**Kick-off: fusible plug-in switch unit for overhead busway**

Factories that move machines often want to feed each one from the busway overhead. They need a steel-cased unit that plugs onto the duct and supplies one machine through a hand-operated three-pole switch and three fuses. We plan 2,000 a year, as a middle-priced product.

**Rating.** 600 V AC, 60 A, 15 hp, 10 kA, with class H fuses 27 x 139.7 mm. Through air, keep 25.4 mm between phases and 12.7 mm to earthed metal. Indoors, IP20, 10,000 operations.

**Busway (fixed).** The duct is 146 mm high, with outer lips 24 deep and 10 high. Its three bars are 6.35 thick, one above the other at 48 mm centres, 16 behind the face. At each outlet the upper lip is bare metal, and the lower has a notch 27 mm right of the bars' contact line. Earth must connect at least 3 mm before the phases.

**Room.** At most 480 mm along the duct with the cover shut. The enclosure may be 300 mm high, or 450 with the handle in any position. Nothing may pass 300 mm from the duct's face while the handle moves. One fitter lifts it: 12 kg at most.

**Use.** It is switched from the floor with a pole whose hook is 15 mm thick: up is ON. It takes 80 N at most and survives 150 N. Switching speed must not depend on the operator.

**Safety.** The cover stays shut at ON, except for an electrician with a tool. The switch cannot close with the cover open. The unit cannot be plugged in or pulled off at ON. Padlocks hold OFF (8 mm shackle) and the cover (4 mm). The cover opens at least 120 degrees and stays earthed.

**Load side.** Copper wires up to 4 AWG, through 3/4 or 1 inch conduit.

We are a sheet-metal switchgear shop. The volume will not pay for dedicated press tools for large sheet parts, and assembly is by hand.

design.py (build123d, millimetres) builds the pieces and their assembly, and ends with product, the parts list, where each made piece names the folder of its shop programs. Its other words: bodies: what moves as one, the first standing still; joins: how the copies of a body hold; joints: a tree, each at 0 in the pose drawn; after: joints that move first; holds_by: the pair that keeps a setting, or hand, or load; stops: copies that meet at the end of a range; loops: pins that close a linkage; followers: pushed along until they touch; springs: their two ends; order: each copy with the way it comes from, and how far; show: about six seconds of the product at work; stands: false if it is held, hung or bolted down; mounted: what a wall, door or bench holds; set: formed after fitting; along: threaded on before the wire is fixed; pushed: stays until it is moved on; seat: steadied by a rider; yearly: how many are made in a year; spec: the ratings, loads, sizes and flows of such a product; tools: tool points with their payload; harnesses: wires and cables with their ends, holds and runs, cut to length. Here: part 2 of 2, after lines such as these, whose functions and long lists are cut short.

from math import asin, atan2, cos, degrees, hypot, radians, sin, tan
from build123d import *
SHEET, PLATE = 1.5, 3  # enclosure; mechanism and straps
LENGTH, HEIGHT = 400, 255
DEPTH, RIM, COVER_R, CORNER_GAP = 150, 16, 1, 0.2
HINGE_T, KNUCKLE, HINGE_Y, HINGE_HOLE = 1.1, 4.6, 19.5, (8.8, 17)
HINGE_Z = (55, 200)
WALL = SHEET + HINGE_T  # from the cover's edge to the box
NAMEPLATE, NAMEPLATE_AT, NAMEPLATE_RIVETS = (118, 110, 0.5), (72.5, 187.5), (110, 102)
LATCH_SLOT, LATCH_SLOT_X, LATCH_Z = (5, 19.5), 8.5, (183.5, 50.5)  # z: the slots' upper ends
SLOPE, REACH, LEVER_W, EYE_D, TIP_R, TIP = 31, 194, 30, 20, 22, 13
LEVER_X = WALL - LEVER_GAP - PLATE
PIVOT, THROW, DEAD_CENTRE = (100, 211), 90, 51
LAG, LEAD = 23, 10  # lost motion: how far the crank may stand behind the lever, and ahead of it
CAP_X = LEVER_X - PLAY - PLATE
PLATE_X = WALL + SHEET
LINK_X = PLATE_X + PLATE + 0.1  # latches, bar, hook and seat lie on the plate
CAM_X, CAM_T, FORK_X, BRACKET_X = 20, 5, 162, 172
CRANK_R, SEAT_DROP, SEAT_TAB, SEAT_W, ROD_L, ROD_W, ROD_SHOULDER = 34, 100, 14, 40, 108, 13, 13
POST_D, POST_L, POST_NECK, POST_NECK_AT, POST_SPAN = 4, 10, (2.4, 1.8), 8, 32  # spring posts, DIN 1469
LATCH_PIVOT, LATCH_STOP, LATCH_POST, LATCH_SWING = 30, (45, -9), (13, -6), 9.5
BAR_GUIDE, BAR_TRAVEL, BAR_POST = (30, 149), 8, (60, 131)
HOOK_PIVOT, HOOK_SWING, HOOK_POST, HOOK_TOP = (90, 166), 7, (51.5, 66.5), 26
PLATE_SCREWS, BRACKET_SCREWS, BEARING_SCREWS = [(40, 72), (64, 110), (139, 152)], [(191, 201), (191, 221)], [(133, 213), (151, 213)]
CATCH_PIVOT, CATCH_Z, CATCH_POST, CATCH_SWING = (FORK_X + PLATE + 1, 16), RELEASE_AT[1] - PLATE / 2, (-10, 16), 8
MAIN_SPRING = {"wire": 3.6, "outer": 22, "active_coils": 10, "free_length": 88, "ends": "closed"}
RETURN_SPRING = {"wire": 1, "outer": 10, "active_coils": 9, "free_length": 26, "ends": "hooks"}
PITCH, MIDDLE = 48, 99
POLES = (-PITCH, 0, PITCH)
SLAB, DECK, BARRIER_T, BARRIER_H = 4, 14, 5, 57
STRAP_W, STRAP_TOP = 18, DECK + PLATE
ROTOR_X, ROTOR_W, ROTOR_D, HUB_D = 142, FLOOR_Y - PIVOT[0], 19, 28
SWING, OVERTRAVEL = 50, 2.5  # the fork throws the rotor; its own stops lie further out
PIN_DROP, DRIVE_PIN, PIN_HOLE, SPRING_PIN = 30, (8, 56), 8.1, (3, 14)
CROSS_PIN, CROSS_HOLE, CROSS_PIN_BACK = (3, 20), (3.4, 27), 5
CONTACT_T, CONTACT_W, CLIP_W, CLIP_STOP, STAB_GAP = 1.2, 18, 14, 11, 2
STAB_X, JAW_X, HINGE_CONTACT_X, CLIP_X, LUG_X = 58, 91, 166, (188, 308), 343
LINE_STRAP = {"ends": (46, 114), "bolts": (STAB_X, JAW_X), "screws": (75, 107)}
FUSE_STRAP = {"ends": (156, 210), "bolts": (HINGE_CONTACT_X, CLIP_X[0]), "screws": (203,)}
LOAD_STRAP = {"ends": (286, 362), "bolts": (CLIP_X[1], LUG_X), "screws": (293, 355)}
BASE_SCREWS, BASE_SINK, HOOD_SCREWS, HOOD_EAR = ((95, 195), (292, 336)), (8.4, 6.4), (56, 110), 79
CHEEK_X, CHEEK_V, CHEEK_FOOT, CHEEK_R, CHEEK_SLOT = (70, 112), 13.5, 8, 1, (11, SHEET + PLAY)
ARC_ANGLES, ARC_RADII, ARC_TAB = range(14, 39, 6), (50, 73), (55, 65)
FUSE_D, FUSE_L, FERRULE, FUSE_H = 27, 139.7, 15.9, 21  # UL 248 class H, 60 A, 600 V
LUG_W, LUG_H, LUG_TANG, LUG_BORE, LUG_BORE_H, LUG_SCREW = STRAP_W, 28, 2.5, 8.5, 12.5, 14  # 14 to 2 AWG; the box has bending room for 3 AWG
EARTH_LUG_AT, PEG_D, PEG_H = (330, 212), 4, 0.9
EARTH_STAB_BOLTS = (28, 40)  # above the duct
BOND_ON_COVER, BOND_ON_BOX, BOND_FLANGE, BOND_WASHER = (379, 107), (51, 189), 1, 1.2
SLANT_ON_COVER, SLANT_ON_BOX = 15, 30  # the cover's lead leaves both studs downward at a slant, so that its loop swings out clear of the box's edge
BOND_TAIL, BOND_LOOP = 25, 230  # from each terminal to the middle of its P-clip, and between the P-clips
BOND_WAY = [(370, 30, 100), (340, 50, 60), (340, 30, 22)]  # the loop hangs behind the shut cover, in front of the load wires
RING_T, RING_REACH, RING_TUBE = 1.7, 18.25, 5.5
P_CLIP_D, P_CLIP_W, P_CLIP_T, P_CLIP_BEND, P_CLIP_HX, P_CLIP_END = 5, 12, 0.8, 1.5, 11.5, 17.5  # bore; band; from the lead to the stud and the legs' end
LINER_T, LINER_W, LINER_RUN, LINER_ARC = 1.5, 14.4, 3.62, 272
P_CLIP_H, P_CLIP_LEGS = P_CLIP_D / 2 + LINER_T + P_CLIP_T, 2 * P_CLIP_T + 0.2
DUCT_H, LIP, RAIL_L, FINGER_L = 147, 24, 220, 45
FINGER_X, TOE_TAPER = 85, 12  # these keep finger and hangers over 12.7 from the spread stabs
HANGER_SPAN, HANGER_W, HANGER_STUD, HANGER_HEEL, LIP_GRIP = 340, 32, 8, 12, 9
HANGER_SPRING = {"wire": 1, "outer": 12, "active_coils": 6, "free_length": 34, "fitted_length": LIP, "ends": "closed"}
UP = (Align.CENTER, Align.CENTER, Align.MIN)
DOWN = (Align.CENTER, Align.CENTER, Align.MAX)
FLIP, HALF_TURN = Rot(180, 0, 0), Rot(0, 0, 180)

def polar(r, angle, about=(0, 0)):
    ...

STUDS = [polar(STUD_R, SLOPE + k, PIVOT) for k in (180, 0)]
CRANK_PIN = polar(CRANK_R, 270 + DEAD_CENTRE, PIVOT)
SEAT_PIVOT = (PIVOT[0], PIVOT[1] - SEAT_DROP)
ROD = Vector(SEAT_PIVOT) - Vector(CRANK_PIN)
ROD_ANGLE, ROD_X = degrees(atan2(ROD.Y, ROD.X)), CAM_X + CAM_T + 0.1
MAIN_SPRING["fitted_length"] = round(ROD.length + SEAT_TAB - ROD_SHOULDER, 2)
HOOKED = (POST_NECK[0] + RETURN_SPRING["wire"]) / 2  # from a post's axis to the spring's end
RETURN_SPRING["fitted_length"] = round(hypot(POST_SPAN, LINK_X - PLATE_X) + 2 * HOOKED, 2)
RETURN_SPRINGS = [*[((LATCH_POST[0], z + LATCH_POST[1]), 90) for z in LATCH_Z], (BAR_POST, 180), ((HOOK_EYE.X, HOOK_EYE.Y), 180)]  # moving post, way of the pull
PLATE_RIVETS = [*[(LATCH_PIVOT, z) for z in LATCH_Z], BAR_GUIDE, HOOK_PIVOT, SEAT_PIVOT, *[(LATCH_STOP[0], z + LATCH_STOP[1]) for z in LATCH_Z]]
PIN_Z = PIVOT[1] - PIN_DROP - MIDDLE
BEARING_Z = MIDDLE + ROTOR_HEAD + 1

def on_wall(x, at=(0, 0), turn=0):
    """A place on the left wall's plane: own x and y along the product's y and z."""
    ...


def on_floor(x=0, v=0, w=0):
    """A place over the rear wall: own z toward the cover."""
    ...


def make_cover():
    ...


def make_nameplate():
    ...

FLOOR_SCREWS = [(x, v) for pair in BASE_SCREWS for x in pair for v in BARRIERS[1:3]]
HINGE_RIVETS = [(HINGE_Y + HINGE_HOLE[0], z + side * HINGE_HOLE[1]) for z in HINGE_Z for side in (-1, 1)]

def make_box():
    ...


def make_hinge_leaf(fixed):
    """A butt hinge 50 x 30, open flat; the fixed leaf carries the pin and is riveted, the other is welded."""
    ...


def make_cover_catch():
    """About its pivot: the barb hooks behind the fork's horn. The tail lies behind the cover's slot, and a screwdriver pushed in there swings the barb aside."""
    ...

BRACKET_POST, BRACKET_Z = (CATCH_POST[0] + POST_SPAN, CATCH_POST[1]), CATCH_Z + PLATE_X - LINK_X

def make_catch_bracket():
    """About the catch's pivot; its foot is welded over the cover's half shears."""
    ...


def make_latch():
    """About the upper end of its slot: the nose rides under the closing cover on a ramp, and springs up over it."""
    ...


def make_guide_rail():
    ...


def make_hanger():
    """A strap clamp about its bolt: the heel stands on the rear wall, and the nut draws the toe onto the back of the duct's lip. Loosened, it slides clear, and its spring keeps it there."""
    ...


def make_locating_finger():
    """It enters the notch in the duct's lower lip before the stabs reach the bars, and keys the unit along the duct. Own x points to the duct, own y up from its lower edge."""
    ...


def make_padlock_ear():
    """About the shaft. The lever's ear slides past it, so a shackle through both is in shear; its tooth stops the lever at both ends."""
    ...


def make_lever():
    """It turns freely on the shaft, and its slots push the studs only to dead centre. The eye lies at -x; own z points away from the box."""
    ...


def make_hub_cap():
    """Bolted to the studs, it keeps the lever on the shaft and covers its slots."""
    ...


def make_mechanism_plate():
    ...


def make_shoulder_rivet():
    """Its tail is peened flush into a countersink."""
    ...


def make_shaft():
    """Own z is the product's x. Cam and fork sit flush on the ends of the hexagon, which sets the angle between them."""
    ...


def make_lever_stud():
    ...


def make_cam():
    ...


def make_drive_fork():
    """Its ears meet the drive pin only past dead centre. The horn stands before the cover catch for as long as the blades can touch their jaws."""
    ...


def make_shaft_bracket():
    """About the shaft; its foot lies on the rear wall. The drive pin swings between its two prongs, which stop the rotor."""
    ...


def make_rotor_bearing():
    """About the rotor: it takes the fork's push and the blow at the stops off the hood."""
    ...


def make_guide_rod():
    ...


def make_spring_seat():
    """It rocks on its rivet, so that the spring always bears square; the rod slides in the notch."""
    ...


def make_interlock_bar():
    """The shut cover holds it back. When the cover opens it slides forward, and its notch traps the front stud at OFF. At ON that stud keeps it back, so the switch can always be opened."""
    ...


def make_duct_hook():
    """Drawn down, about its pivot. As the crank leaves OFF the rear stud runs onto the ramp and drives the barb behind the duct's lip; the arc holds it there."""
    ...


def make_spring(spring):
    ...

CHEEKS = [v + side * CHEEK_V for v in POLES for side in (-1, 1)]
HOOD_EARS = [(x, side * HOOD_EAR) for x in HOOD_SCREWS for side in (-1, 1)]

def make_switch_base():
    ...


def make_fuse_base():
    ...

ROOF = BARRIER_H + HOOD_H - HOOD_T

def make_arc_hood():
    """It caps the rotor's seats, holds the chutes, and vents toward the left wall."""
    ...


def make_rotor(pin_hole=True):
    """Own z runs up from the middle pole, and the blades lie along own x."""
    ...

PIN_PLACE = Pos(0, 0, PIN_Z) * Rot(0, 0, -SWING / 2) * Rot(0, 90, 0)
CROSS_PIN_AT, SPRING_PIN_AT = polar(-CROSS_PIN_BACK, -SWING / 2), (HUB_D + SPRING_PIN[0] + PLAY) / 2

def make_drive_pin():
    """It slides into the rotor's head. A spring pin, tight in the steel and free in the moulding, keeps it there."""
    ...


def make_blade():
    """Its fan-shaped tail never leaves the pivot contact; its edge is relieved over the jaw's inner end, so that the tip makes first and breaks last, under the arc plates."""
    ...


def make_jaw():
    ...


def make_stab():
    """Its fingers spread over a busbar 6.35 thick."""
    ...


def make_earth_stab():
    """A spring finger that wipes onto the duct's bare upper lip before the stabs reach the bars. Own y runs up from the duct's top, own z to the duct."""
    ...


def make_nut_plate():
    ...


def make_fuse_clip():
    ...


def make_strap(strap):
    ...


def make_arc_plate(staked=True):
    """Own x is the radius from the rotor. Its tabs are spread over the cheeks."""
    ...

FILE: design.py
def make_chute_cheek():
    """Own x and y are the switch's x and w."""
    with BuildPart() as cheek:
        with BuildSketch():
            with Locations((CHEEK_X[0], CHEEK_FOOT)):
                RectangleRounded(CHEEK_X[1] - CHEEK_X[0], ROOF - CHEEK_FOOT - 0.5, CHEEK_R, align=Align.MIN)
            with Locations((ROTOR_X, ROTOR_W)), Locations([Rot(0, 0, 180 - a) * Pos(sum(ARC_TAB) / 2, 0) for a in ARC_ANGLES]):
                SlotOverall(*CHEEK_SLOT, mode=Mode.SUBTRACT)
        extrude(amount=SHEET / 2, both=True)
    return cheek.part


LUG_SECTION = [(-6.5, 0), (LUG_SCREW + 7, 0), (LUG_SCREW + 7, LUG_H), (LUG_SCREW - 7, LUG_H), (LUG_SCREW - 7, LUG_TANG), (-6.5, LUG_TANG)]


def make_lug():
    """About the bolt in its tang. The wire enters from either side: over the bolt, it has more room to bend."""
    with BuildPart() as lug:
        with BuildSketch(Plane.XZ):
            Polygon(LUG_SECTION, align=None)
        extrude(amount=LUG_W / 2, both=True)
        Hole(2.75)
        with Locations(Plane.YZ.offset(LUG_SCREW)), Locations((0, LUG_BORE_H)):
            Hole(LUG_BORE / 2, 7)
        with Locations((LUG_SCREW, 0, LUG_H)):
            Hole(4, LUG_H - LUG_BORE_H)
    return lug.part


# ---------------------------------------------------------------- bought parts
# Their knurls, grooves, slots and clinch heads are drawn plain

def make_fuse():
    with BuildPart() as fuse:
        Cylinder(FUSE_D / 2 - 0.5, FUSE_L, rotation=(0, 90, 0))
        with GridLocations(FUSE_L - FERRULE, 0, 2, 1):
            Cylinder(FUSE_D / 2, FERRULE, rotation=(0, 90, 0))
    return fuse.part


def make_pan_screw(d, long, head, high, washer=0):
    """With a cross recess; a captive washer, conical or serrated, lies pressed flat under the head."""
    with BuildPart() as screw:
        with Locations((0, 0, washer)):
            Cylinder(head / 2, high, align=UP)
            fillet(edges().group_by(Axis.Z)[-1], high / 2)
            Cylinder(d / 2, long, align=DOWN)
        if washer:
            Cylinder(head / 2 + 0.25, washer, align=UP)
        with Locations((0, 0, washer + high)), PolarLocations(0, 2, angular_range=180):
            Box(d, d / 5, high / 2, align=DOWN, mode=Mode.SUBTRACT)
    return screw.part


def make_sunk_screw(d, long, head):
    with BuildPart() as screw:
        Cylinder(d / 2, long, align=DOWN)
        Cone(d / 2, head / 2, (head - d) / 2, align=DOWN)
        with PolarLocations(0, 2, angular_range=180):
            Box(d, d / 5, d / 3, align=DOWN, mode=Mode.SUBTRACT)
    return screw.part


def make_carriage_bolt(d, long, head, high, neck):
    dome = (head ** 2 / 4 + high ** 2) / (2 * high)
    with BuildPart() as bolt:
        with Locations((0, 0, high - dome)):
            Sphere(dome)
        split(bisect_by=Plane.XY)
        Box(d, d, neck, align=DOWN)
        Cylinder(0.45 * d, long, align=DOWN)
        with Locations((0, 0, -long)):
            Cylinder(d / 2, 3 * d, align=UP)
    return bolt.part


def make_washer(bore, outside, t):
    with BuildPart() as washer:
        Cylinder(outside / 2, t, align=UP)
        Hole(bore / 2)
    return washer.part


def make_lock_nut(d, flats, high, collar):
    with BuildPart() as nut:
        with BuildSketch():
            RegularPolygon(flats / 2, 6, major_radius=False)
        extrude(amount=high)
        Cylinder(flats / 2 - 0.3, high + collar, align=UP)
        Hole(d / 2)
    return nut.part


def make_set_screw(d, long, dog):
    """Its dog point reaches down to the thinnest wire."""
    with BuildPart() as screw:
        Cylinder(d / 2, long - d / 2, align=DOWN)
        Cylinder(dog / 2, long, align=DOWN)
        with BuildSketch():
            RegularPolygon(d / 4, 6, major_radius=False)
        extrude(amount=-d / 2, mode=Mode.SUBTRACT)
    return screw.part


def make_spring_pin(d, long):
    with BuildPart() as pin:
        Cylinder(d / 2, long)
        chamfer(edges().group_by(Axis.Z)[-1], d / 10)
        Hole(0.3 * d)
    return pin.part


def make_spring_post():
    with BuildPart() as post:
        Cylinder(POST_D / 2, POST_L, align=UP)
        with Locations((0, 0, POST_NECK_AT)):
            Cylinder(POST_D / 2, POST_NECK[1], mode=Mode.SUBTRACT)
            Cylinder(POST_NECK[0] / 2, POST_NECK[1])
    return post.part


def make_weld_stud():
    with BuildPart() as stud:
        Cylinder(3.25, BOND_FLANGE, align=UP)
        Cylinder(2.5, 12, align=UP)
    return stud.part


def make_ring_terminal():
    """The wire leaves along +x."""
    with BuildPart() as terminal:
        Cylinder(4.75, RING_T, align=UP)
        Box(RING_REACH - 7, 4, RING_T, align=(Align.MIN, Align.CENTER, Align.MIN))
        Hole(2.65)
        with BuildSketch(Plane.YZ.offset(RING_REACH)), Locations((0, RING_TUBE / 2)):
            Circle(RING_TUBE / 2)
            Circle(1.9, mode=Mode.SUBTRACT)
        extrude(amount=-8)
    return terminal.part


def make_p_clip():
    """Drawn closed: the lead runs along y, and the stud stands at +x."""
    r, b, upper = P_CLIP_H - P_CLIP_T / 2, P_CLIP_BEND + P_CLIP_T / 2, P_CLIP_LEGS - P_CLIP_T / 2
    fall = degrees(asin((P_CLIP_H - upper - b) / (r + b)))
    knee = polar(r + b, -fall, (0, P_CLIP_H))
    with BuildPart() as band:
        with BuildLine(Plane.XZ) as path:
            Line((P_CLIP_END, P_CLIP_T / 2), (0, P_CLIP_T / 2))
            CenterArc((0, P_CLIP_H), r, -90, -270 - fall)
            CenterArc(knee, b, 180 - fall, 90 + fall)
            Line((knee[0], upper), (P_CLIP_END, upper))
        with BuildSketch(Plane(origin=(P_CLIP_END, 0, P_CLIP_T / 2), x_dir=(0, 1, 0), z_dir=(-1, 0, 0))):
            Rectangle(P_CLIP_W, P_CLIP_T)
        sweep(path=path.line)
        with Locations((P_CLIP_HX, 0)):
            Hole(2.65)
        fillet(edges().filter_by(Axis.Z).group_by(Axis.X)[-1], 0.4 * P_CLIP_W)
    return band.part


def make_p_clip_liner():
    """A rubber channel that grips the band's edges."""
    with BuildPart() as liner:
        with BuildSketch(Plane.YZ) as channel:
            with Locations((0, LINER_T / 2)):
                Rectangle(LINER_W, LINER_T + 2 * P_CLIP_T)
            with Locations((0, P_CLIP_T / 2)):
                Rectangle(P_CLIP_W + 0.1, P_CLIP_T + 0.1, mode=Mode.SUBTRACT)
            with Locations((0, -0.5)):
                Rectangle(P_CLIP_W - 4, 1.2, mode=Mode.SUBTRACT)
        extrude(amount=LINER_RUN)
        revolve(channel.sketch, axis=Axis((0, 0, P_CLIP_H), (0, 1, 0)), revolution_arc=LINER_ARC)
        split(bisect_by=Plane.XY)
    return liner.part


def make_blind_rivet(d, grip, head, rim, crown, bulb, mandrel):
    with BuildPart() as rivet:
        with BuildSketch(Plane.XZ):
            with BuildLine():
                Polyline((head / 2, rim), (head / 2, 0), (d / 2, 0), (d / 2, -grip))
                Spline((d / 2, -grip), (bulb / 2, -grip - 0.4 * d), (0.54 * d, -grip - d), tangents=((1, 0), (-0.2, -1)))
                Polyline((0.54 * d, -grip - d), (mandrel / 2, -grip - d), (mandrel / 2, crown))
                ThreePointArc((mandrel / 2, crown), (0.32 * head, rim + 0.72 * (crown - rim)), (head / 2, rim))
            make_face()
        revolve(axis=Axis.Z)
    return rivet.part


def make_mandrel(d, grip, head, rim, crown, bulb, mandrel):
    """What stays in a blind rivet when it is set."""
    with BuildPart() as stump:
        with Locations((0, 0, -grip - d)):
            Cylinder(mandrel / 2, grip + d + 0.3 * crown, align=UP)
            Cylinder(0.46 * d, 0.4 * d, align=DOWN)
        fillet(edges().group_by(Axis.Z)[0], 0.25 * d)
    return stump.part


# ---------------------------------------------------------------- assembly

ROTOR_PLACE = Location((ROTOR_X, PIVOT[0], MIDDLE), SWING)
LEVER_PLACE = on_wall(LEVER_X + PLATE, PIVOT, SLOPE) * FLIP
ROD_PLACE = on_wall(ROD_X, CRANK_PIN, ROD_ANGLE)
MAIN_SPRING_PLACE = ROD_PLACE * Pos(ROD_SHOULDER, 0, PLATE / 2) * Rot(0, 90, 0)
CATCH_PLACE = Pos(*CATCH_PIVOT, CATCH_Z)
MOVING_POSTS = [*[on_wall(LINK_X, at, way) for at, way in RETURN_SPRINGS], CATCH_PLACE * Pos(CATCH_POST)]
RETURN_SPRING_PLACES = [post * Pos(0, 0, POST_NECK_AT) * Rot(0, degrees(atan2(LINK_X - PLATE_X, POST_SPAN)), 0) * Pos(-HOOKED, 0) * Plane.YZ.location for post in MOVING_POSTS]
RAILS = [Pos(LENGTH / 2, DEPTH, MIDDLE) * Rot(0, k, 0) * Pos(0, 0, DUCT_H / 2) for k in (0, 180)]
DUCT_EDGES = [rail * Rot(90, 0, 0) * Rot(0, 180, 0) for rail in RAILS]  # own y away from the duct, own z away from the box
HANGERS = [edge * Pos(side * HANGER_SPAN / 2, HANGER_STUD) for edge in DUCT_EDGES for side in (1, -1)]
HINGES = [on_wall(LENGTH - WALL, (HINGE_Y, z)) for z in HINGE_Z]
EARTH_STAB, EARTH_LUG = DUCT_EDGES[0] * Pos(LENGTH / 2 - STAB_X, 0), on_floor(EARTH_LUG_AT[0], EARTH_LUG_AT[1] - MIDDLE)
BONDS = [on_wall(LENGTH - WALL - SHEET, BOND_ON_BOX, -90 - SLANT_ON_BOX) * FLIP, Plane.XZ.offset(-SHEET).location * Location((*BOND_ON_COVER, 0), -90 - SLANT_ON_COVER) * FLIP]  # own x along the lead
RINGS = [stud * Pos(0, 0, BOND_FLANGE) for stud in BONDS]
P_CLIPS = [ring * Location((RING_REACH + BOND_TAIL, 0, 0), -90) for ring in RINGS]  # their studs stand on the side away from the loop
P_CLIP_STUDS = [clip * Pos(P_CLIP_HX, 0, -BOND_FLANGE) for clip in P_CLIPS]
STABS = [on_floor(STAB_X, v, DECK) * FLIP for v in POLES]
JAWS = [on_floor(x, v, STRAP_TOP) for x in (JAW_X, HINGE_CONTACT_X) for v in POLES]
CLIPS = [on_floor(x, v, STRAP_TOP) * turn for x, turn in zip(CLIP_X, (HALF_TURN, Rot())) for v in POLES]
LUGS = [on_floor(LUG_X, v, STRAP_TOP) * HALF_TURN for v in POLES]
BOLTED = [*[(place * Pos(0, 0, -PLATE) * FLIP, PLATE + CONTACT_T) for place in STABS + JAWS], *[(place * Pos(0, 0, CONTACT_T), CONTACT_T + PLATE) for place in CLIPS],
          *[(place * Pos(0, 0, LUG_TANG), LUG_TANG + PLATE) for place in LUGS], (EARTH_LUG * Pos(0, 0, LUG_TANG), LUG_TANG + SHEET),
          *[(EARTH_STAB * Pos(0, v, CONTACT_T), CONTACT_T + SHEET) for v in EARTH_STAB_BOLTS]]  # under the head, grip
TAPPING_SCREWS = [*[on_floor(x, v, STRAP_TOP) for strap in (LINE_STRAP, FUSE_STRAP, LOAD_STRAP) for x in strap["screws"] for v in POLES],
                  *[on_floor(x, v, BARRIER_H + PLATE) for x, v in HOOD_EARS]]
MACHINE_SCREWS = [*[on_wall(WALL, at) * FLIP for at in PLATE_SCREWS], *[on_floor(x, z - MIDDLE, -SHEET) * FLIP for x, z in BRACKET_SCREWS + BEARING_SCREWS]]
SMALL_NUTS = [*[place * FLIP * Pos(0, 0, SHEET + PLATE) for place in MACHINE_SCREWS], *[place * Pos(0, 0, RING_T + BOND_WASHER) for place in RINGS], *[place * Pos(P_CLIP_HX, 0, P_CLIP_LEGS) for place in P_CLIPS]]
NAMEPLATE_PLACE = Plane.XZ.location * Pos(NAMEPLATE_AT)
SMALL_RIVET, SMALL_RIVETS = (2.4, NAMEPLATE[2] + SHEET, 5, 0.35, 1, 3.5, 1.55), [NAMEPLATE_PLACE * at * Pos(0, 0, NAMEPLATE[2]) for at in GridLocations(*NAMEPLATE_RIVETS, 2, 2)]
STEEL_RIVET, STEEL_RIVETS = (3.2, HINGE_T + SHEET, 6.7, 0.45, 1.3, 4.6, 2), [on_wall(LENGTH - SHEET, at) for at in HINGE_RIVETS]


def placed(piece, places):
    return [place * piece for place in places]


if __name__ == "__main__":
    assembly = Compound(children=[
        Location() * make_box(),  # Box-1
        Location() * make_cover(),  # Cover-1
        NAMEPLATE_PLACE * make_nameplate(),  # Nameplate-1
        *placed(make_blind_rivet(*SMALL_RIVET), SMALL_RIVETS),  # Nameplate rivet
        *placed(make_mandrel(*SMALL_RIVET), SMALL_RIVETS),  # Nameplate rivet mandrel
        Pos(*CATCH_PIVOT, BRACKET_Z) * make_catch_bracket(),  # Catch bracket-1
        CATCH_PLACE * make_cover_catch(),  # Cover catch-1
        *placed(make_hinge_leaf(True), HINGES),  # Hinge fixed leaf
        *placed(make_hinge_leaf(False), HINGES),  # Hinge moving leaf
        *placed(make_blind_rivet(*STEEL_RIVET), STEEL_RIVETS),  # Hinge rivet
        *placed(make_mandrel(*STEEL_RIVET), STEEL_RIVETS),  # Hinge rivet mandrel
        *placed(make_guide_rail(), RAILS),  # Guide rail
        on_wall(FINGER_X - PLATE / 2, (DEPTH, MIDDLE - DUCT_H / 2)) * make_locating_finger(),  # Locating finger-1
        *placed(make_carriage_bolt(6, 40, 16, 3.5, 4), [place * Pos(0, 0, -SHEET) * FLIP for place in HANGERS]),  # Hanger stud
        *placed(make_spring(HANGER_SPRING), HANGERS),  # Hanger spring
        *placed(make_hanger(), HANGERS),  # Hanger
        *placed(make_washer(6.4, 12, 1.6), [place * Pos(0, 0, LIP + PLATE) for place in HANGERS]),  # Hanger washer
        *placed(make_lock_nut(6, 10, 5.2, 1.8), [place * Pos(0, 0, LIP + PLATE + 1.6) for place in HANGERS]),  # Lock nut
        on_wall(WALL, PIVOT) * make_padlock_ear(),  # Padlock ear-1
        on_wall(PLATE_X) * make_mechanism_plate(),  # Mechanism plate-1
        *placed(make_shoulder_rivet(), [*[on_wall(PLATE_X + PLATE, at) for at in PLATE_RIVETS], on_wall(CAM_X + CAM_T, CRANK_PIN), Pos(*CATCH_PIVOT, BRACKET_Z + PLATE)]),  # Shoulder rivet
        *placed(make_latch(), [on_wall(LINK_X, (0, z)) for z in LATCH_Z]),  # Latch
        on_wall(LINK_X) * make_interlock_bar(),  # Interlock bar-1
        on_wall(LINK_X, HOOK_PIVOT, HOOK_SWING) * make_duct_hook(),  # Duct hook-1
        *placed(make_spring_post(), [*MOVING_POSTS, *[post * Pos(POST_SPAN, 0, PLATE_X - LINK_X) for post in MOVING_POSTS]]),  # Spring post
        *placed(make_spring(RETURN_SPRING), RETURN_SPRING_PLACES),  # Return spring
        LEVER_PLACE * make_lever(),  # Lever-1
        on_wall(LEVER_X + PLATE, PIVOT) * make_washer(10.5, 30, 2.5),  # Lever washer-1
        on_wall(CAP_X, PIVOT, SLOPE) * make_hub_cap(),  # Hub cap-1
        *placed(make_lever_stud(), [on_wall(CAP_X + PLATE, at) for at in STUDS]),  # Lever stud
        *placed(make_lock_nut(8, 13, 6.8, 2.4), [on_wall(CAP_X, at) * FLIP for at in STUDS]),  # Stud nut
        on_wall(0, PIVOT) * make_shaft(),  # Shaft-1
        on_wall(CAM_X, PIVOT) * make_cam(),  # Cam-1
        on_wall(FORK_X, PIVOT) * make_drive_fork(),  # Drive fork-1
        on_wall(BRACKET_X, PIVOT) * make_shaft_bracket(),  # Shaft bracket-1
        ROD_PLACE * make_guide_rod(),  # Guide rod-1
        MAIN_SPRING_PLACE * make_spring(MAIN_SPRING),  # Main spring-1
        on_wall(LINK_X, SEAT_PIVOT, ROD_ANGLE) * make_spring_seat(),  # Spring seat-1
        *placed(make_pan_screw(5, 12, 9.5, 3.7, 0.6), MACHINE_SCREWS),  # Machine screw
        *placed(make_weld_stud(), BONDS),  # Earth stud
        *placed(make_weld_stud(), P_CLIP_STUDS),  # P-clip stud
        *placed(make_washer(7.4, 12.5, BOND_FLANGE), BONDS + P_CLIP_STUDS),  # Serrated washer
        *placed(make_ring_terminal(), RINGS),  # Ring terminal
        *placed(make_washer(5.3, 11, BOND_WASHER), [place * Pos(0, 0, RING_T) for place in RINGS]),  # Conical washer
        *placed(make_p_clip(), P_CLIPS),  # P-clip
        *placed(make_p_clip_liner(), P_CLIPS),  # P-clip liner
        *placed(make_lock_nut(5, 8, 4.7, 1.5), SMALL_NUTS),  # Small lock nut
        on_floor() * make_switch_base(),  # Switch base-1
        on_floor() * make_fuse_base(),  # Fuse base-1
        *placed(make_strap(LINE_STRAP), [on_floor(0, v, DECK) for v in POLES]),  # Line strap
        *placed(make_strap(FUSE_STRAP), [on_floor(0, v, DECK) for v in POLES]),  # Fuse strap
        *placed(make_strap(LOAD_STRAP), [on_floor(0, v, DECK) for v in POLES]),  # Load strap
        *placed(make_stab(), STABS),  # Stab
        EARTH_STAB * make_earth_stab(),  # Earth stab-1
        *placed(make_jaw(), JAWS[:3]),  # Line jaw
        *placed(make_jaw(), JAWS[3:]),  # Pivot contact
        *placed(make_fuse_clip(), CLIPS),  # Fuse clip
        *placed(make_lug(), LUGS),  # Load lug
        EARTH_LUG * make_lug(),  # Earth lug-1
        *placed(make_set_screw(8, 16, 5.5), [place * Pos(LUG_SCREW, 0, LUG_H + 2) for place in [*LUGS, EARTH_LUG]]),  # Lug screw
        *placed(make_pan_screw(5, 12, 9.5, 3.7, 1.2), [place for place, _ in BOLTED]),  # Joint screw
        *placed(make_nut_plate(), [place * FLIP * Pos(0, 0, grip) for place, grip in BOLTED]),  # Nut plate
        *placed(make_pan_screw(4.2, 13, 8, 3.5), TAPPING_SCREWS),  # Tapping screw
        *placed(make_sunk_screw(4.2, 13, BASE_SINK[0]), [on_floor(x, v, -SHEET) * FLIP for x, v in FLOOR_SCREWS]),  # Base screw
        Pos(ROTOR_X, PIVOT[0], BEARING_Z) * make_rotor_bearing(),  # Rotor bearing-1
        ROTOR_PLACE * make_rotor(),  # Rotor-1
        *placed(make_blade(), [ROTOR_PLACE * Pos(0, 0, v) for v in POLES]),  # Blade
        *placed(make_spring_pin(*SPRING_PIN), [ROTOR_PLACE * Pos(-SPRING_PIN_AT, 0, v) for v in POLES]),  # Blade pin
        ROTOR_PLACE * PIN_PLACE * make_drive_pin(),  # Drive pin-1
        ROTOR_PLACE * Pos(*CROSS_PIN_AT, PIN_Z) * FLIP * make_spring_pin(*CROSS_PIN),  # Cross pin-1
        *placed(make_chute_cheek(), [on_floor(0, v) * Rot(90, 0, 0) for v in CHEEKS]),  # Chute cheek
        *placed(make_arc_plate(), [on_floor(ROTOR_X, v, ROTOR_W) * Rot(0, 180 + a, 0) for v in POLES for a in ARC_ANGLES]),  # Arc plate
        on_floor() * make_arc_hood(),  # Arc hood-1
        *placed(make_fuse(), [on_floor(sum(CLIP_X) / 2, v, STRAP_TOP + FUSE_H) for v in POLES]),  # Fuse
    ])


def copies(name, first, last):
    return [f"{name}-{k}" for k in range(first, last + 1)]


def rivets(name):
    return copies(name, 1, 4) + copies(f"{name} mandrel", 1, 4)


def made(material, finish, *names):
    return {name: {"folder": name.lower().replace(" ", "_"), "material": material, "finish": finish} for name in names}


def put(names, way=None, travel=None, **more):
    step = {"put": [names] if isinstance(names, str) else names, **more}
    return {**step, "from": way, "travel": travel} if way else step


def point(place, z=0, x=0):
    return list((place * Pos(x, 0, z)).position)


def pivot(name, at, way, swing, **more):
    """A hinge on the left wall; way is the sense of its axis along x."""
    return {"name": name, "type": "hinge", "on": "frame", "moves": name, "at": [LINK_X, *at], "axis": [way, 0, 0], "range": swing, **more}


GREY, YELLOW_ZINC = "#97a9b8 paint", "#7a7046 zinc steel"
HINGE = {"bought": "butt hinge 50 x 30 x 1.1, bare steel, one leaf plain for welding, one with two holes", "material": "mild steel S235", "finish": GREY, "grams": 9}
WELD_STUD = {"bought": "weld stud ISO 13918 PT M5 x 12, copper plated", "material": "mild steel S235", "finish": "copper plated steel", "grams": 1.6,
             "threads": [{"male": True, "d": 5, "pitch": 0.8, "from": [0, 0, 2], "to": [0, 0, 12]}]}
P_CLIP = "P-clip 5 mm, band 12 wide, rubber-lined steel, M5"
LEFT, RIGHT, FRONT, BACK, ABOVE, BELOW = [-1, 0, 0], [1, 0, 0], [0, -1, 0], [0, 1, 0], [0, 0, 1], [0, 0, -1]
ROD_WAY = [0, *polar(1, ROD_ANGLE)]
CRANK_ON = Vector(SEAT_PIVOT) - Vector(polar(CRANK_R, 270 + DEAD_CENTRE - THROW, PIVOT))
SEAT_SWING = degrees(atan2(CRANK_ON.Y, CRANK_ON.X)) - ROD_ANGLE
COVER_SWING = 175
BONDED = {"box": 1, "cover": 2}
SPRUNG = {"upper latch": "Latch-1", "lower latch": "Latch-2", "interlock": "Interlock bar-1", "duct hook": "Duct hook-1"}


def bolt(name, k, way, nut, head):
    """A contact, its nut plate and its screw go onto a strap, each from its own side."""
    return [put(name, way, 20), put(f"Nut plate-{k}", nut, 20), put(f"Joint screw-{k}", head, 15)]


def bond(k, way):
    """One end of the cover's lead: its terminal and its P-clip go onto their studs, and are bolted down."""
    return [put([f"Serrated washer-{k}", f"Serrated washer-{k + 2}"], way, 15), put([f"Ring terminal-{k}", f"P-clip-{k}", f"P-clip liner-{k}"], way, 15),
            put(f"Conical washer-{k}", way, 15), put([f"Small lock nut-{k + 7}", f"Small lock nut-{k + 9}"], way, 15)]


def pole_steps(k):
    """Pole k: the contacts are bolted to its three straps, and its arc chute is put together."""
    return [
        {"group": f"line {k}", "steps": [put(f"Line strap-{k}"), *bolt(f"Stab-{k}", k, BACK, LEFT, FRONT), *bolt(f"Line jaw-{k}", k + 3, FRONT, LEFT, BACK)]},
        {"group": f"pivot {k}", "steps": [put(f"Fuse strap-{k}"), *bolt(f"Pivot contact-{k}", k + 6, FRONT, LEFT, BACK), *bolt(f"Fuse clip-{k}", k + 9, FRONT, BACK, FRONT)]},
        {"group": f"load {k}", "steps": [put(f"Load strap-{k}"), *bolt(f"Fuse clip-{k + 3}", k + 12, FRONT, BACK, FRONT), *bolt(f"Load lug-{k}", k + 15, FRONT, BACK, FRONT)]},
        {"group": f"chute {k}", "steps": [put(f"Chute cheek-{2 * k - 1}"), put(copies("Arc plate", 5 * k - 4, 5 * k), ABOVE, 10), put(f"Chute cheek-{2 * k}", ABOVE, 10)]}]


product = {
    "name": "Fusible busway plug-in unit, 60 A, 600 V",
    "yearly": 2000,
    "pieces": {
        **made("steel DC01", GREY, "Box", "Cover", "Guide rail"),
        **made("structural steel S355", GREY, "Padlock ear", "Locating finger", "Catch bracket"),
        **made("structural steel S355", "blackened steel", "Cover catch"),
        **made("alloy steel 42CrMo4", "blackened steel", "Drive pin"),
        **made("aluminium 5052-H32", "white paint", "Nameplate"),

        **made("steel C45", YELLOW_ZINC, "Lever"),
        **made("structural steel S355", YELLOW_ZINC, "Latch", "Hanger", "Mechanism plate", "Duct hook", "Lever stud", "Shaft", "Cam", "Drive fork", "Shaft bracket", "Guide rod", "Spring seat", "Hub cap", "Rotor bearing"),
        **made("structural steel S700MC", YELLOW_ZINC, "Interlock bar"),  # its notch takes a careless pull on the lever while the cover is open
        **made("mild steel S235", "zinc steel", "Nut plate"),
        "Arc plate": {"folder": "arc_plate", "material": "steel DC01", "finish": "zinc steel", "set": True},
        **made("spring steel", "blackened steel", "Main spring", "Return spring", "Hanger spring"),
        **made("BMC", "#2b2b2b plastic", "Switch base", "Fuse base"),
        **made("SMC", "#8a2c22 plastic", "Rotor"),
        **made("PBT-GF30 V0", "#55585c plastic", "Arc hood"),
        **made("GPO-3 laminate", "#a83a2c plastic", "Chute cheek"),
        **made("copper ETP", "tin", "Line strap", "Fuse strap", "Load strap"),
        **made("copper ETP", "silver", "Blade"),
        **made("beryllium copper", "silver", "Stab", "Earth stab"),  # all contact strip: C17410, mill hardened, 45% of copper's conductivity, yield 700 MPa
        **{name: {"folder": "jaw", "material": "beryllium copper", "finish": "silver"} for name in ("Line jaw", "Pivot contact")},
        **{name: {"folder": "lug", "material": "aluminium 6061-T6", "finish": "tin"} for name in ("Load lug", "Earth lug")},
        **made("beryllium copper", "tin", "Fuse clip"),
        "Shoulder rivet": {"folder": "shoulder_rivet", "material": "cold-heading steel C10C", "finish": "zinc steel", "set": True},
        "Hinge fixed leaf": HINGE,
        "Hinge moving leaf": HINGE,
        "Fuse": {"bought": "cartridge fuse class H, 60 A 600 V, 27 x 139.7", "material": "brass and fibre", "finish": "#c9b48a plastic", "grams": 110},
        "Nameplate rivet": {"bought": "blind rivet 2.4 x 5, dome, aluminium, grip 0.5 to 3", "material": "aluminium AlMg3.5", "finish": "aluminium", "grams": 0.08, "set": True},
        "Nameplate rivet mandrel": {"bought": "blind rivet 2.4 x 5, dome, aluminium, grip 0.5 to 3", "material": "mild steel", "finish": "blackened steel", "grams": 0.1},
        "Hinge rivet": {"bought": "blind rivet 3.2 x 7, dome, zinc steel, grip 1.5 to 3.5", "material": "mild steel", "finish": "zinc steel", "grams": 0.46, "set": True},
        "Hinge rivet mandrel": {"bought": "blind rivet 3.2 x 7, dome, zinc steel, grip 1.5 to 3.5", "material": "mild steel", "finish": "zinc steel", "grams": 0.16},
        "Spring post": {"bought": "half-length grooved pin with neck DIN 1469 C 4 x 10", "material": "steel", "finish": "zinc steel", "grams": 0.9},
        "Blade pin": {"bought": "slotted spring pin ISO 8752 3 x 14, heavy duty", "material": "spring steel", "finish": "blackened steel", "grams": 0.5},
        "Cross pin": {"bought": "slotted spring pin ISO 8752 3 x 20, heavy duty", "material": "spring steel", "finish": "blackened steel", "grams": 0.7},
        "Lever washer": {"bought": "large washer ISO 7093 M10, 30 x 2.5", "material": "steel", "finish": "zinc steel", "grams": 12},
        "Base screw": {"bought": "countersunk tapping screw ISO 7050 4.2 x 13", "material": "steel", "finish": "zinc steel", "grams": 1.3,
                       "threads": [{"male": True, "d": 4.2, "pitch": -1.4, "from": [0, 0, -2.1], "to": [0, 0, -13]}]},
        "Joint screw": {"bought": "pan head screw M5 x 12 with captive conical spring washer, DIN 6900-5", "material": "steel, class 8.8", "finish": "zinc steel", "grams": 4,
                        "threads": [{"male": True, "d": 5, "pitch": 0.8, "from": [0, 0, 0], "to": [0, 0, -10.8]}]},
        "Lug screw": {"bought": "socket set screw with dog point ISO 4028 M8 x 16", "material": "steel, 45H", "finish": "zinc steel", "grams": 4.5,
                      "threads": [{"male": True, "d": 8, "pitch": 1.25, "from": [0, 0, 0], "to": [0, 0, -12]}]},
        "Earth stud": WELD_STUD,
        "P-clip stud": WELD_STUD,
        "P-clip": {"bought": P_CLIP, "material": "zinc steel", "finish": "zinc steel", "grams": 4.2},
        "P-clip liner": {"bought": P_CLIP, "material": "rubber EPDM", "finish": "black rubber", "grams": 0.6},
        "Serrated washer": {"bought": "serrated lock washer DIN 6798 A 7.4", "material": "spring steel", "finish": "zinc steel", "grams": 0.5},  # round a stud's flange, pressed to its height: it bites sheet and terminal or band
        "Conical washer": {"bought": "conical spring washer DIN 6796 M5", "material": "spring steel", "finish": "zinc steel", "grams": 0.7},  # pressed flat
        "Ring terminal": {"bought": "crimp ring terminal, bare, M5, for 6 mm2", "material": "copper, tinned", "finish": "tin", "grams": 2.2},
        "Lock nut": {"bought": "ISO7040 M6"},
        "Small lock nut": {"bought": "ISO7040 M5"},
        "Machine screw": {"bought": "pan head screw M5 x 12 with captive serrated lock washer, DIN 6900-4", "material": "steel, class 8.8", "finish": "zinc steel", "grams": 3.6,
                          "threads": [{"male": True, "d": 5, "pitch": 0.8, "from": [0, 0, 0], "to": [0, 0, -11.4]}]},  # the teeth cut through the coat and earth the mechanism
        "Tapping screw": {"bought": "TAPPING 4.2x13"},
        "Hanger stud": {"bought": "carriage bolt M6 x 40, DIN 603, class 4.6, zinc plated", "material": "steel", "finish": "zinc steel", "grams": 10.4,
                        "threads": [{"male": True, "d": 6, "pitch": 1, "from": [0, 0, -22], "to": [0, 0, -40]}]},
        "Hanger washer": {"bought": "ISO7089 M6"},
        "Stud nut": {"bought": "ISO7040 M8"},
    },
    "bodies": {
        "frame": ["Box-1"],
        "cover": ["Cover-1", "Nameplate-1", "Catch bracket-1", "Shoulder rivet-9", "Spring post-10", "Return spring-5", *rivets("Nameplate rivet"), *copies("Hinge moving leaf", 1, 2),
                  "Earth stud-2", "Serrated washer-2", "Ring terminal-2", "Conical washer-2", "Small lock nut-9", "P-clip stud-2", "Serrated washer-4", "P-clip-2", "P-clip liner-2", "Small lock nut-11"],
        "catch": ["Cover catch-1", "Spring post-5"],
        "lever": ["Lever-1"],
        "crank": ["Shaft-1", "Cam-1", "Drive fork-1", "Shoulder rivet-8", "Hub cap-1", *copies("Lever stud", 1, 2), *copies("Stud nut", 1, 2)],
        "rotor": ["Rotor-1", "Drive pin-1", *copies("Blade", 1, 3), *copies("Blade pin", 1, 3), "Cross pin-1"],
        "seat": ["Spring seat-1"], "rod": ["Guide rod-1", "Main spring-1"],
        **{body: [link, f"Spring post-{k}"] for k, (body, link) in enumerate(SPRUNG.items(), 1)},
    },
    "joins": [
        *[[name, "Box-1", "weld"] for name in ("Guide rail-1", "Guide rail-2", "Locating finger-1", "Padlock ear-1")],  # spot welds; the box's own four corner seams are welded too
        *[[name, "Cover-1", "weld"] for name in ("Catch bracket-1", "Hinge moving leaf-1", "Hinge moving leaf-2")],  # spot welds
        *[[f"{name}-{k}", sheet, "weld"] for name in ("Earth stud", "P-clip stud") for k, sheet in ((1, "Box-1"), (2, "Cover-1"))],  # by capacitor discharge, which leaves no mark outside
        *[[name, "Cam-1", "weld"] for name in ("Shaft-1", "Lever stud-1", "Lever stud-2")], ["Drive fork-1", "Shaft-1", "weld"],  # TIG
        *[[name, "Mechanism plate-1", "stake"] for name in copies("Shoulder rivet", 1, 7)], ["Shoulder rivet-8", "Cam-1", "stake"], ["Shoulder rivet-9", "Catch bracket-1", "stake"],
        *[[f"Arc plate-{k + 1}", f"Chute cheek-{2 * (k // 5) + side}", "stake"] for k in range(15) for side in (1, 2)],
        *[[f"Spring post-{k}", name, "press"] for k, name in enumerate([*SPRUNG.values(), "Cover catch-1", *["Mechanism plate-1"] * 4, "Catch bracket-1"], 1)],
        # A blind rivet is upset by its mandrel, whose stump it then grips: stake and crimp
        *[[name, "Cover-1", "stake"] for name in copies("Nameplate rivet", 1, 4)], *[[name, "Box-1", "stake"] for name in copies("Hinge rivet", 1, 4)],
        *[[f"{name} mandrel-{k}", f"{name}-{k}", "crimp"] for name in ("Nameplate rivet", "Hinge rivet") for k in range(1, 5)],
        *[[f"Blade pin-{k}", f"Blade-{k}", "press"] for k in (1, 2, 3)], ["Cross pin-1", "Drive pin-1", "press"],
        *[[f"Fuse-{(k - 1) % 3 + 1}", f"Fuse clip-{k}", "snap"] for k in range(1, 7)],
    ],
    "joints": [
        pivot("crank", PIVOT, -1, [0, THROW], holds_by="hand"),  # let go, it flies to the nearer end, where the main spring presses the studs into the ends of the plate's slots
        pivot("lever", PIVOT, -1, [-LEAD, LAG], on="crank", after={"crank": DEAD_CENTRE}, holds_by="hand"),  # the lost motion that lets the spring run ahead of the hand
        pivot("seat", SEAT_PIVOT, 1, [0, SEAT_SWING]),
        {"name": "rod", "type": "slide", "on": "seat", "moves": "rod", "at": [ROD_X + PLATE / 2, *SEAT_PIVOT], "axis": ROD_WAY, "range": [0, ROD.length - SEAT_DROP + CRANK_R]},
        {"name": "rotor", "type": "hinge", "on": "frame", "moves": "rotor", "at": point(ROTOR_PLACE), "axis": BELOW, "range": [-OVERTRAVEL, SWING + OVERTRAVEL], "holds_by": ["Pivot contact-2", "Blade-2"]},
        pivot("duct hook", HOOK_PIVOT, -1, [0, HOOK_SWING]),
        *[pivot(name, (LATCH_PIVOT, z), 1, [0, LATCH_SWING]) for name, z in zip(("upper latch", "lower latch"), LATCH_Z)],
        # The catch also holds the cover shut at ON, and the interlock bar holds the crank at OFF while the cover is open
        {"name": "cover", "type": "hinge", "on": "frame", "moves": "cover", "at": point(HINGES[0], KNUCKLE / 2), "axis": ABOVE, "range": [0, COVER_SWING], "after": {"upper latch": LATCH_SWING - 1, "lower latch": LATCH_SWING - 1}},
        {"name": "catch", "type": "hinge", "on": "cover", "moves": "catch", "at": point(CATCH_PLACE), "axis": ABOVE, "range": [0, CATCH_SWING]},
        {"name": "interlock", "type": "slide", "on": "frame", "moves": "interlock", "at": [LINK_X, *BAR_GUIDE], "axis": FRONT, "range": [0, BAR_TRAVEL]},
    ],
    "loops": [{"between": ["rod", "crank"], "at": [ROD_X, *CRANK_PIN], "axis": RIGHT}],
    "followers": [
        {"joint": "rotor", "between": ["Drive pin-1", "Drive fork-1"], "pushed": True},
        {"joint": "duct hook", "between": ["Duct hook-1", "Lever stud-2"], "toward": -1},
        {"joint": "interlock", "between": ["Interlock bar-1", "Cover-1"], "toward": 1},
    ],
    "stops": [
        *[{"joint": "lever", "at": at, "between": ["Lever-1", "Lever stud-1"]} for at in (-LEAD, LAG)],
        *[{"joint": "crank", "at": at, "between": pair} for at in (0, THROW) for pair in (["Lever stud-1", "Mechanism plate-1"], ["Lever-1", "Padlock ear-1"])],
        *[{"joint": "rotor", "at": at, "between": ["Drive pin-1", "Shaft bracket-1"]} for at in (-OVERTRAVEL, SWING + OVERTRAVEL)],
        *[{"joint": "catch", "at": at, "between": ["Cover catch-1", "Cover-1"]} for at in (0, CATCH_SWING)],
        {"joint": "duct hook", "at": 0, "between": ["Duct hook-1", "Box-1"]},
        {"joint": "interlock", "at": BAR_TRAVEL, "between": ["Interlock bar-1", "Shoulder rivet-3"]},
        *[{"joint": name, "at": 0, "between": [f"Latch-{k}", f"Shoulder rivet-{k + 5}"]} for k, name in ((1, "upper latch"), (2, "lower latch"))],
        *[{"joint": name, "at": LATCH_SWING, "between": [f"Latch-{k}", "Cover-1"]} for k, name in ((1, "upper latch"), (2, "lower latch"))],
    ],
    "springs": [
        {"copy": "Main spring-1", "from": ["rod", point(MAIN_SPRING_PLACE)], "to": ["seat", point(MAIN_SPRING_PLACE, MAIN_SPRING["fitted_length"])]},
        *[{"copy": f"Return spring-{k + 1}", "from": [body, point(place)], "to": ["cover" if body == "catch" else "frame", point(place, RETURN_SPRING["fitted_length"])]}
          for k, (body, place) in enumerate(zip([*SPRUNG, "catch"], RETURN_SPRING_PLACES))],
    ],
    "harnesses": [{  # the poles run on bolted straps; the load's three wires and its earth come with the fitter's conduit
        "name": "Cover earth lead", "after": "Ring terminal-2",
        "ends": {side: {"on": f"Earth stud-{k}", "drawn": f"Ring terminal-{k}", "by": "ring M5", "at": point(ring, RING_TUBE / 2, RING_REACH), "out": list(ring.x_axis.direction), "after": f"Ring terminal-{k}"}
                 for (side, k), ring in zip(BONDED.items(), RINGS)},
        "holds": {f"{side} clip": {"by": f"P-clip liner-{k}", "at": point(clip, P_CLIP_H), "along": list(clip.y_axis.direction), "after": f"P-clip-{k}"} for (side, k), clip in zip(BONDED.items(), P_CLIPS)},
        "runs": [{"via": ["box", BOND_TAIL, "box clip", BOND_LOOP, *map(list, BOND_WAY), "cover clip", BOND_TAIL, "cover"], "cover": "green braid"}],  # the P-clips also hold the braid's ends
        "wires": [["PE", "box.1", "cover.1", "6 mm2 green-yellow flex 600 V"]]}],  # over the 10 AWG that 60 A fuses ask; it carries only a fault's current
    "order": [
        put("Box-1"), put([*copies("Guide rail", 1, 2), "Locating finger-1"], BACK, 20), put("Padlock ear-1", LEFT, 20), put(["Earth stud-1", "P-clip stud-1"], LEFT, 20),
        put("Earth stab-1", BACK, 20), put(copies("Nut plate", 20, 21), FRONT, 160), put(copies("Joint screw", 20, 21), BACK, 40),
        put(copies("Hanger stud", 1, 4), FRONT, 200), put(copies("Hanger spring", 1, 4), BACK, 45), put(copies("Hanger", 1, 4), BACK, 45), put(copies("Hanger washer", 1, 4), BACK, 20), put(copies("Lock nut", 1, 4), BACK, 20),
        {"group": "plate", "steps": [put("Mechanism plate-1"), put([*SPRUNG.values(), "Spring seat-1"], RIGHT, 20),
                                     put(copies("Shoulder rivet", 1, 7), RIGHT, 40), put(copies("Spring post", 1, 4) + copies("Spring post", 6, 9), RIGHT, 15), put(copies("Return spring", 1, 4), RIGHT, 20)]},
        put("@plate", FRONT, 200), put(copies("Machine screw", 1, 3), LEFT, 15), put(copies("Small lock nut", 1, 3), RIGHT, 15),
        {"group": "crank", "steps": [put("Cam-1"), put(copies("Lever stud", 1, 2), LEFT, 15), put("Shaft-1", RIGHT, 30), put("Drive fork-1", RIGHT, 30),
                                     put("Guide rod-1", RIGHT, 15), put("Shoulder rivet-8", RIGHT, 15), put("Main spring-1", ROD_WAY, 100)]},
        put("@crank", path=[[50, 0, 0], [0, -160, 0]]),  # the keeper pin is drawn out of the rod once this lies in the seat
        put("Lever washer-1", LEFT, 30), put("Lever-1", LEFT, 40), put("Hub cap-1", LEFT, 30), put(copies("Stud nut", 1, 2), LEFT, 15),
        *[step for k in (1, 2, 3) for step in pole_steps(k)],
        {"group": "switch", "steps": [put("Switch base-1"), put([f"@line {k}" for k in (1, 2, 3)], FRONT, 110), put([f"@pivot {k}" for k in (1, 2, 3)], FRONT, 60), put(copies("Tapping screw", 1, 9), FRONT, 60)]},
        {"group": "load", "steps": [put("Fuse base-1"), put([f"@load {k}" for k in (1, 2, 3)], FRONT, 60), put(copies("Tapping screw", 10, 15), FRONT, 60)]},
        put("@switch", path=[[7, 0, 0], [0, -200, 0]]), put("@load", FRONT, 160), put(copies("Base screw", 1, 8), BACK, 20),
        {"group": "rotor", "steps": [put("Rotor-1"), put("Drive pin-1", [*polar(1, SWING / 2), 0], 40), put(copies("Blade", 1, 3), [*polar(1, SWING), 0], 80), put(copies("Blade pin", 1, 3), ABOVE, 14), put("Cross pin-1", ABOVE, 30)]},
        put("@rotor", FRONT, 140, turn={"at": point(ROTOR_PLACE), "axis": ABOVE, "angle": 48}),  # laid in, then turned until its pin lies between the ears; contacts and pivots are greased
        put("Rotor bearing-1", path=[[0, 0, 5], [-59, 0, 0], [0, 0, -23], [0, -160, 0]]), put("Shaft bracket-1", path=[[15, 0, 0], [15, 0, 0], [0, -160, 0]]), put(copies("Machine screw", 4, 7), BACK, 15),
        put(copies("Small lock nut", 4, 5), FRONT, 150), put(copies("Small lock nut", 6, 7), path=[[0, -15, 0], [0, 0, 20], [0, -140, 0]]),
        put([f"@chute {k}" for k in (1, 2, 3)], FRONT, 150), put("Arc hood-1", FRONT, 100), put(copies("Tapping screw", 16, 19), FRONT, 110),
        put("Earth lug-1", FRONT, 160), put("Nut plate-19", BACK, 20), put("Joint screw-19", FRONT, 160), put(copies("Lug screw", 1, 4), FRONT, 150),
        put(copies("Fuse", 1, 3), FRONT, 130),
        {"group": "cover", "steps": [put("Cover-1"), put(["Catch bracket-1", "Earth stud-2", "P-clip stud-2"], BACK, 20), put([*copies("Hinge moving leaf", 1, 2), *copies("Hinge fixed leaf", 1, 2)], BACK, 20),
                                     put("Cover catch-1", BACK, 50), put("Shoulder rivet-9", ABOVE, 15), put(["Spring post-5", "Spring post-10"], ABOVE, 12), put("Return spring-5", ABOVE, 12),
                                     put("Nameplate-1", FRONT, 10), put(rivets("Nameplate rivet"), FRONT, 15),
                                     *bond(2, BACK)]},  # the lead comes sleeved and crimped, with both P-clips on it
        *bond(1, LEFT),  # the cover lies beside the box as if wide open, hinges to the right wall
        put("@cover", FRONT, 100), put(rivets("Hinge rivet"), RIGHT, 15),  # the cover swings both latches aside on their ramps
    ],
    "show": [
        {"move": {"lever": LAG}, "seconds": 0.3}, {"move": {"crank": THROW - LAG - LEAD}, "seconds": 0.7}, {"move": {"crank": THROW, "lever": -LEAD}, "seconds": 0.2},
        {"move": {"crank": DEAD_CENTRE - 5}, "seconds": 0.6}, {"move": {"crank": 0, "lever": LAG}, "seconds": 0.2}, {"move": {"lever": 0}, "seconds": 0.3},
        {"move": {"upper latch": LATCH_SWING - 1, "lower latch": LATCH_SWING - 1}, "seconds": 0.5}, {"move": {"cover": 110}, "seconds": 1.8},
        {"move": {"cover": 0}, "seconds": 1.3}, {"move": {"upper latch": 0, "lower latch": 0}, "seconds": 0.3},
    ],
    "stands": False,
    "mounted": [*copies("Guide rail", 1, 2), *copies("Hanger", 1, 4)],  # the rails lie on the duct, and the hangers clamp its lips against the rear wall
    "spec": {
        "volts": 600, "amps": 60, "hz": 60, "ka": 10, "watts_lost": 25, "cooling": "AN", "ip": 20, "grams": 10200,
        "mates": [*[[name, "busbar 6.35"] for name in copies("Stab", 1, 3)], *[[name, "busway duct 146"] for name in (*copies("Guide rail", 1, 2), "Earth stab-1")],
                  *[[name, "class H 60 A 600 V clips"] for name in copies("Fuse clip", 1, 3)], ["Load lug-2", "wire 14 to 3 AWG"], ["Earth lug-1", "wire 14 to 6 AWG"], ["Box-1", "conduit knockouts 1 and 3/4 inch"]],
        "swap": {"pull": FRONT, "grip": "Box-1", "release": "duct hook", "live": False, "tools": True},
        "work": [{"drive": "crank", "by": "arm", "out": "rotor", "travel": SWING - 1, "newtons": 4500}],
    },
}
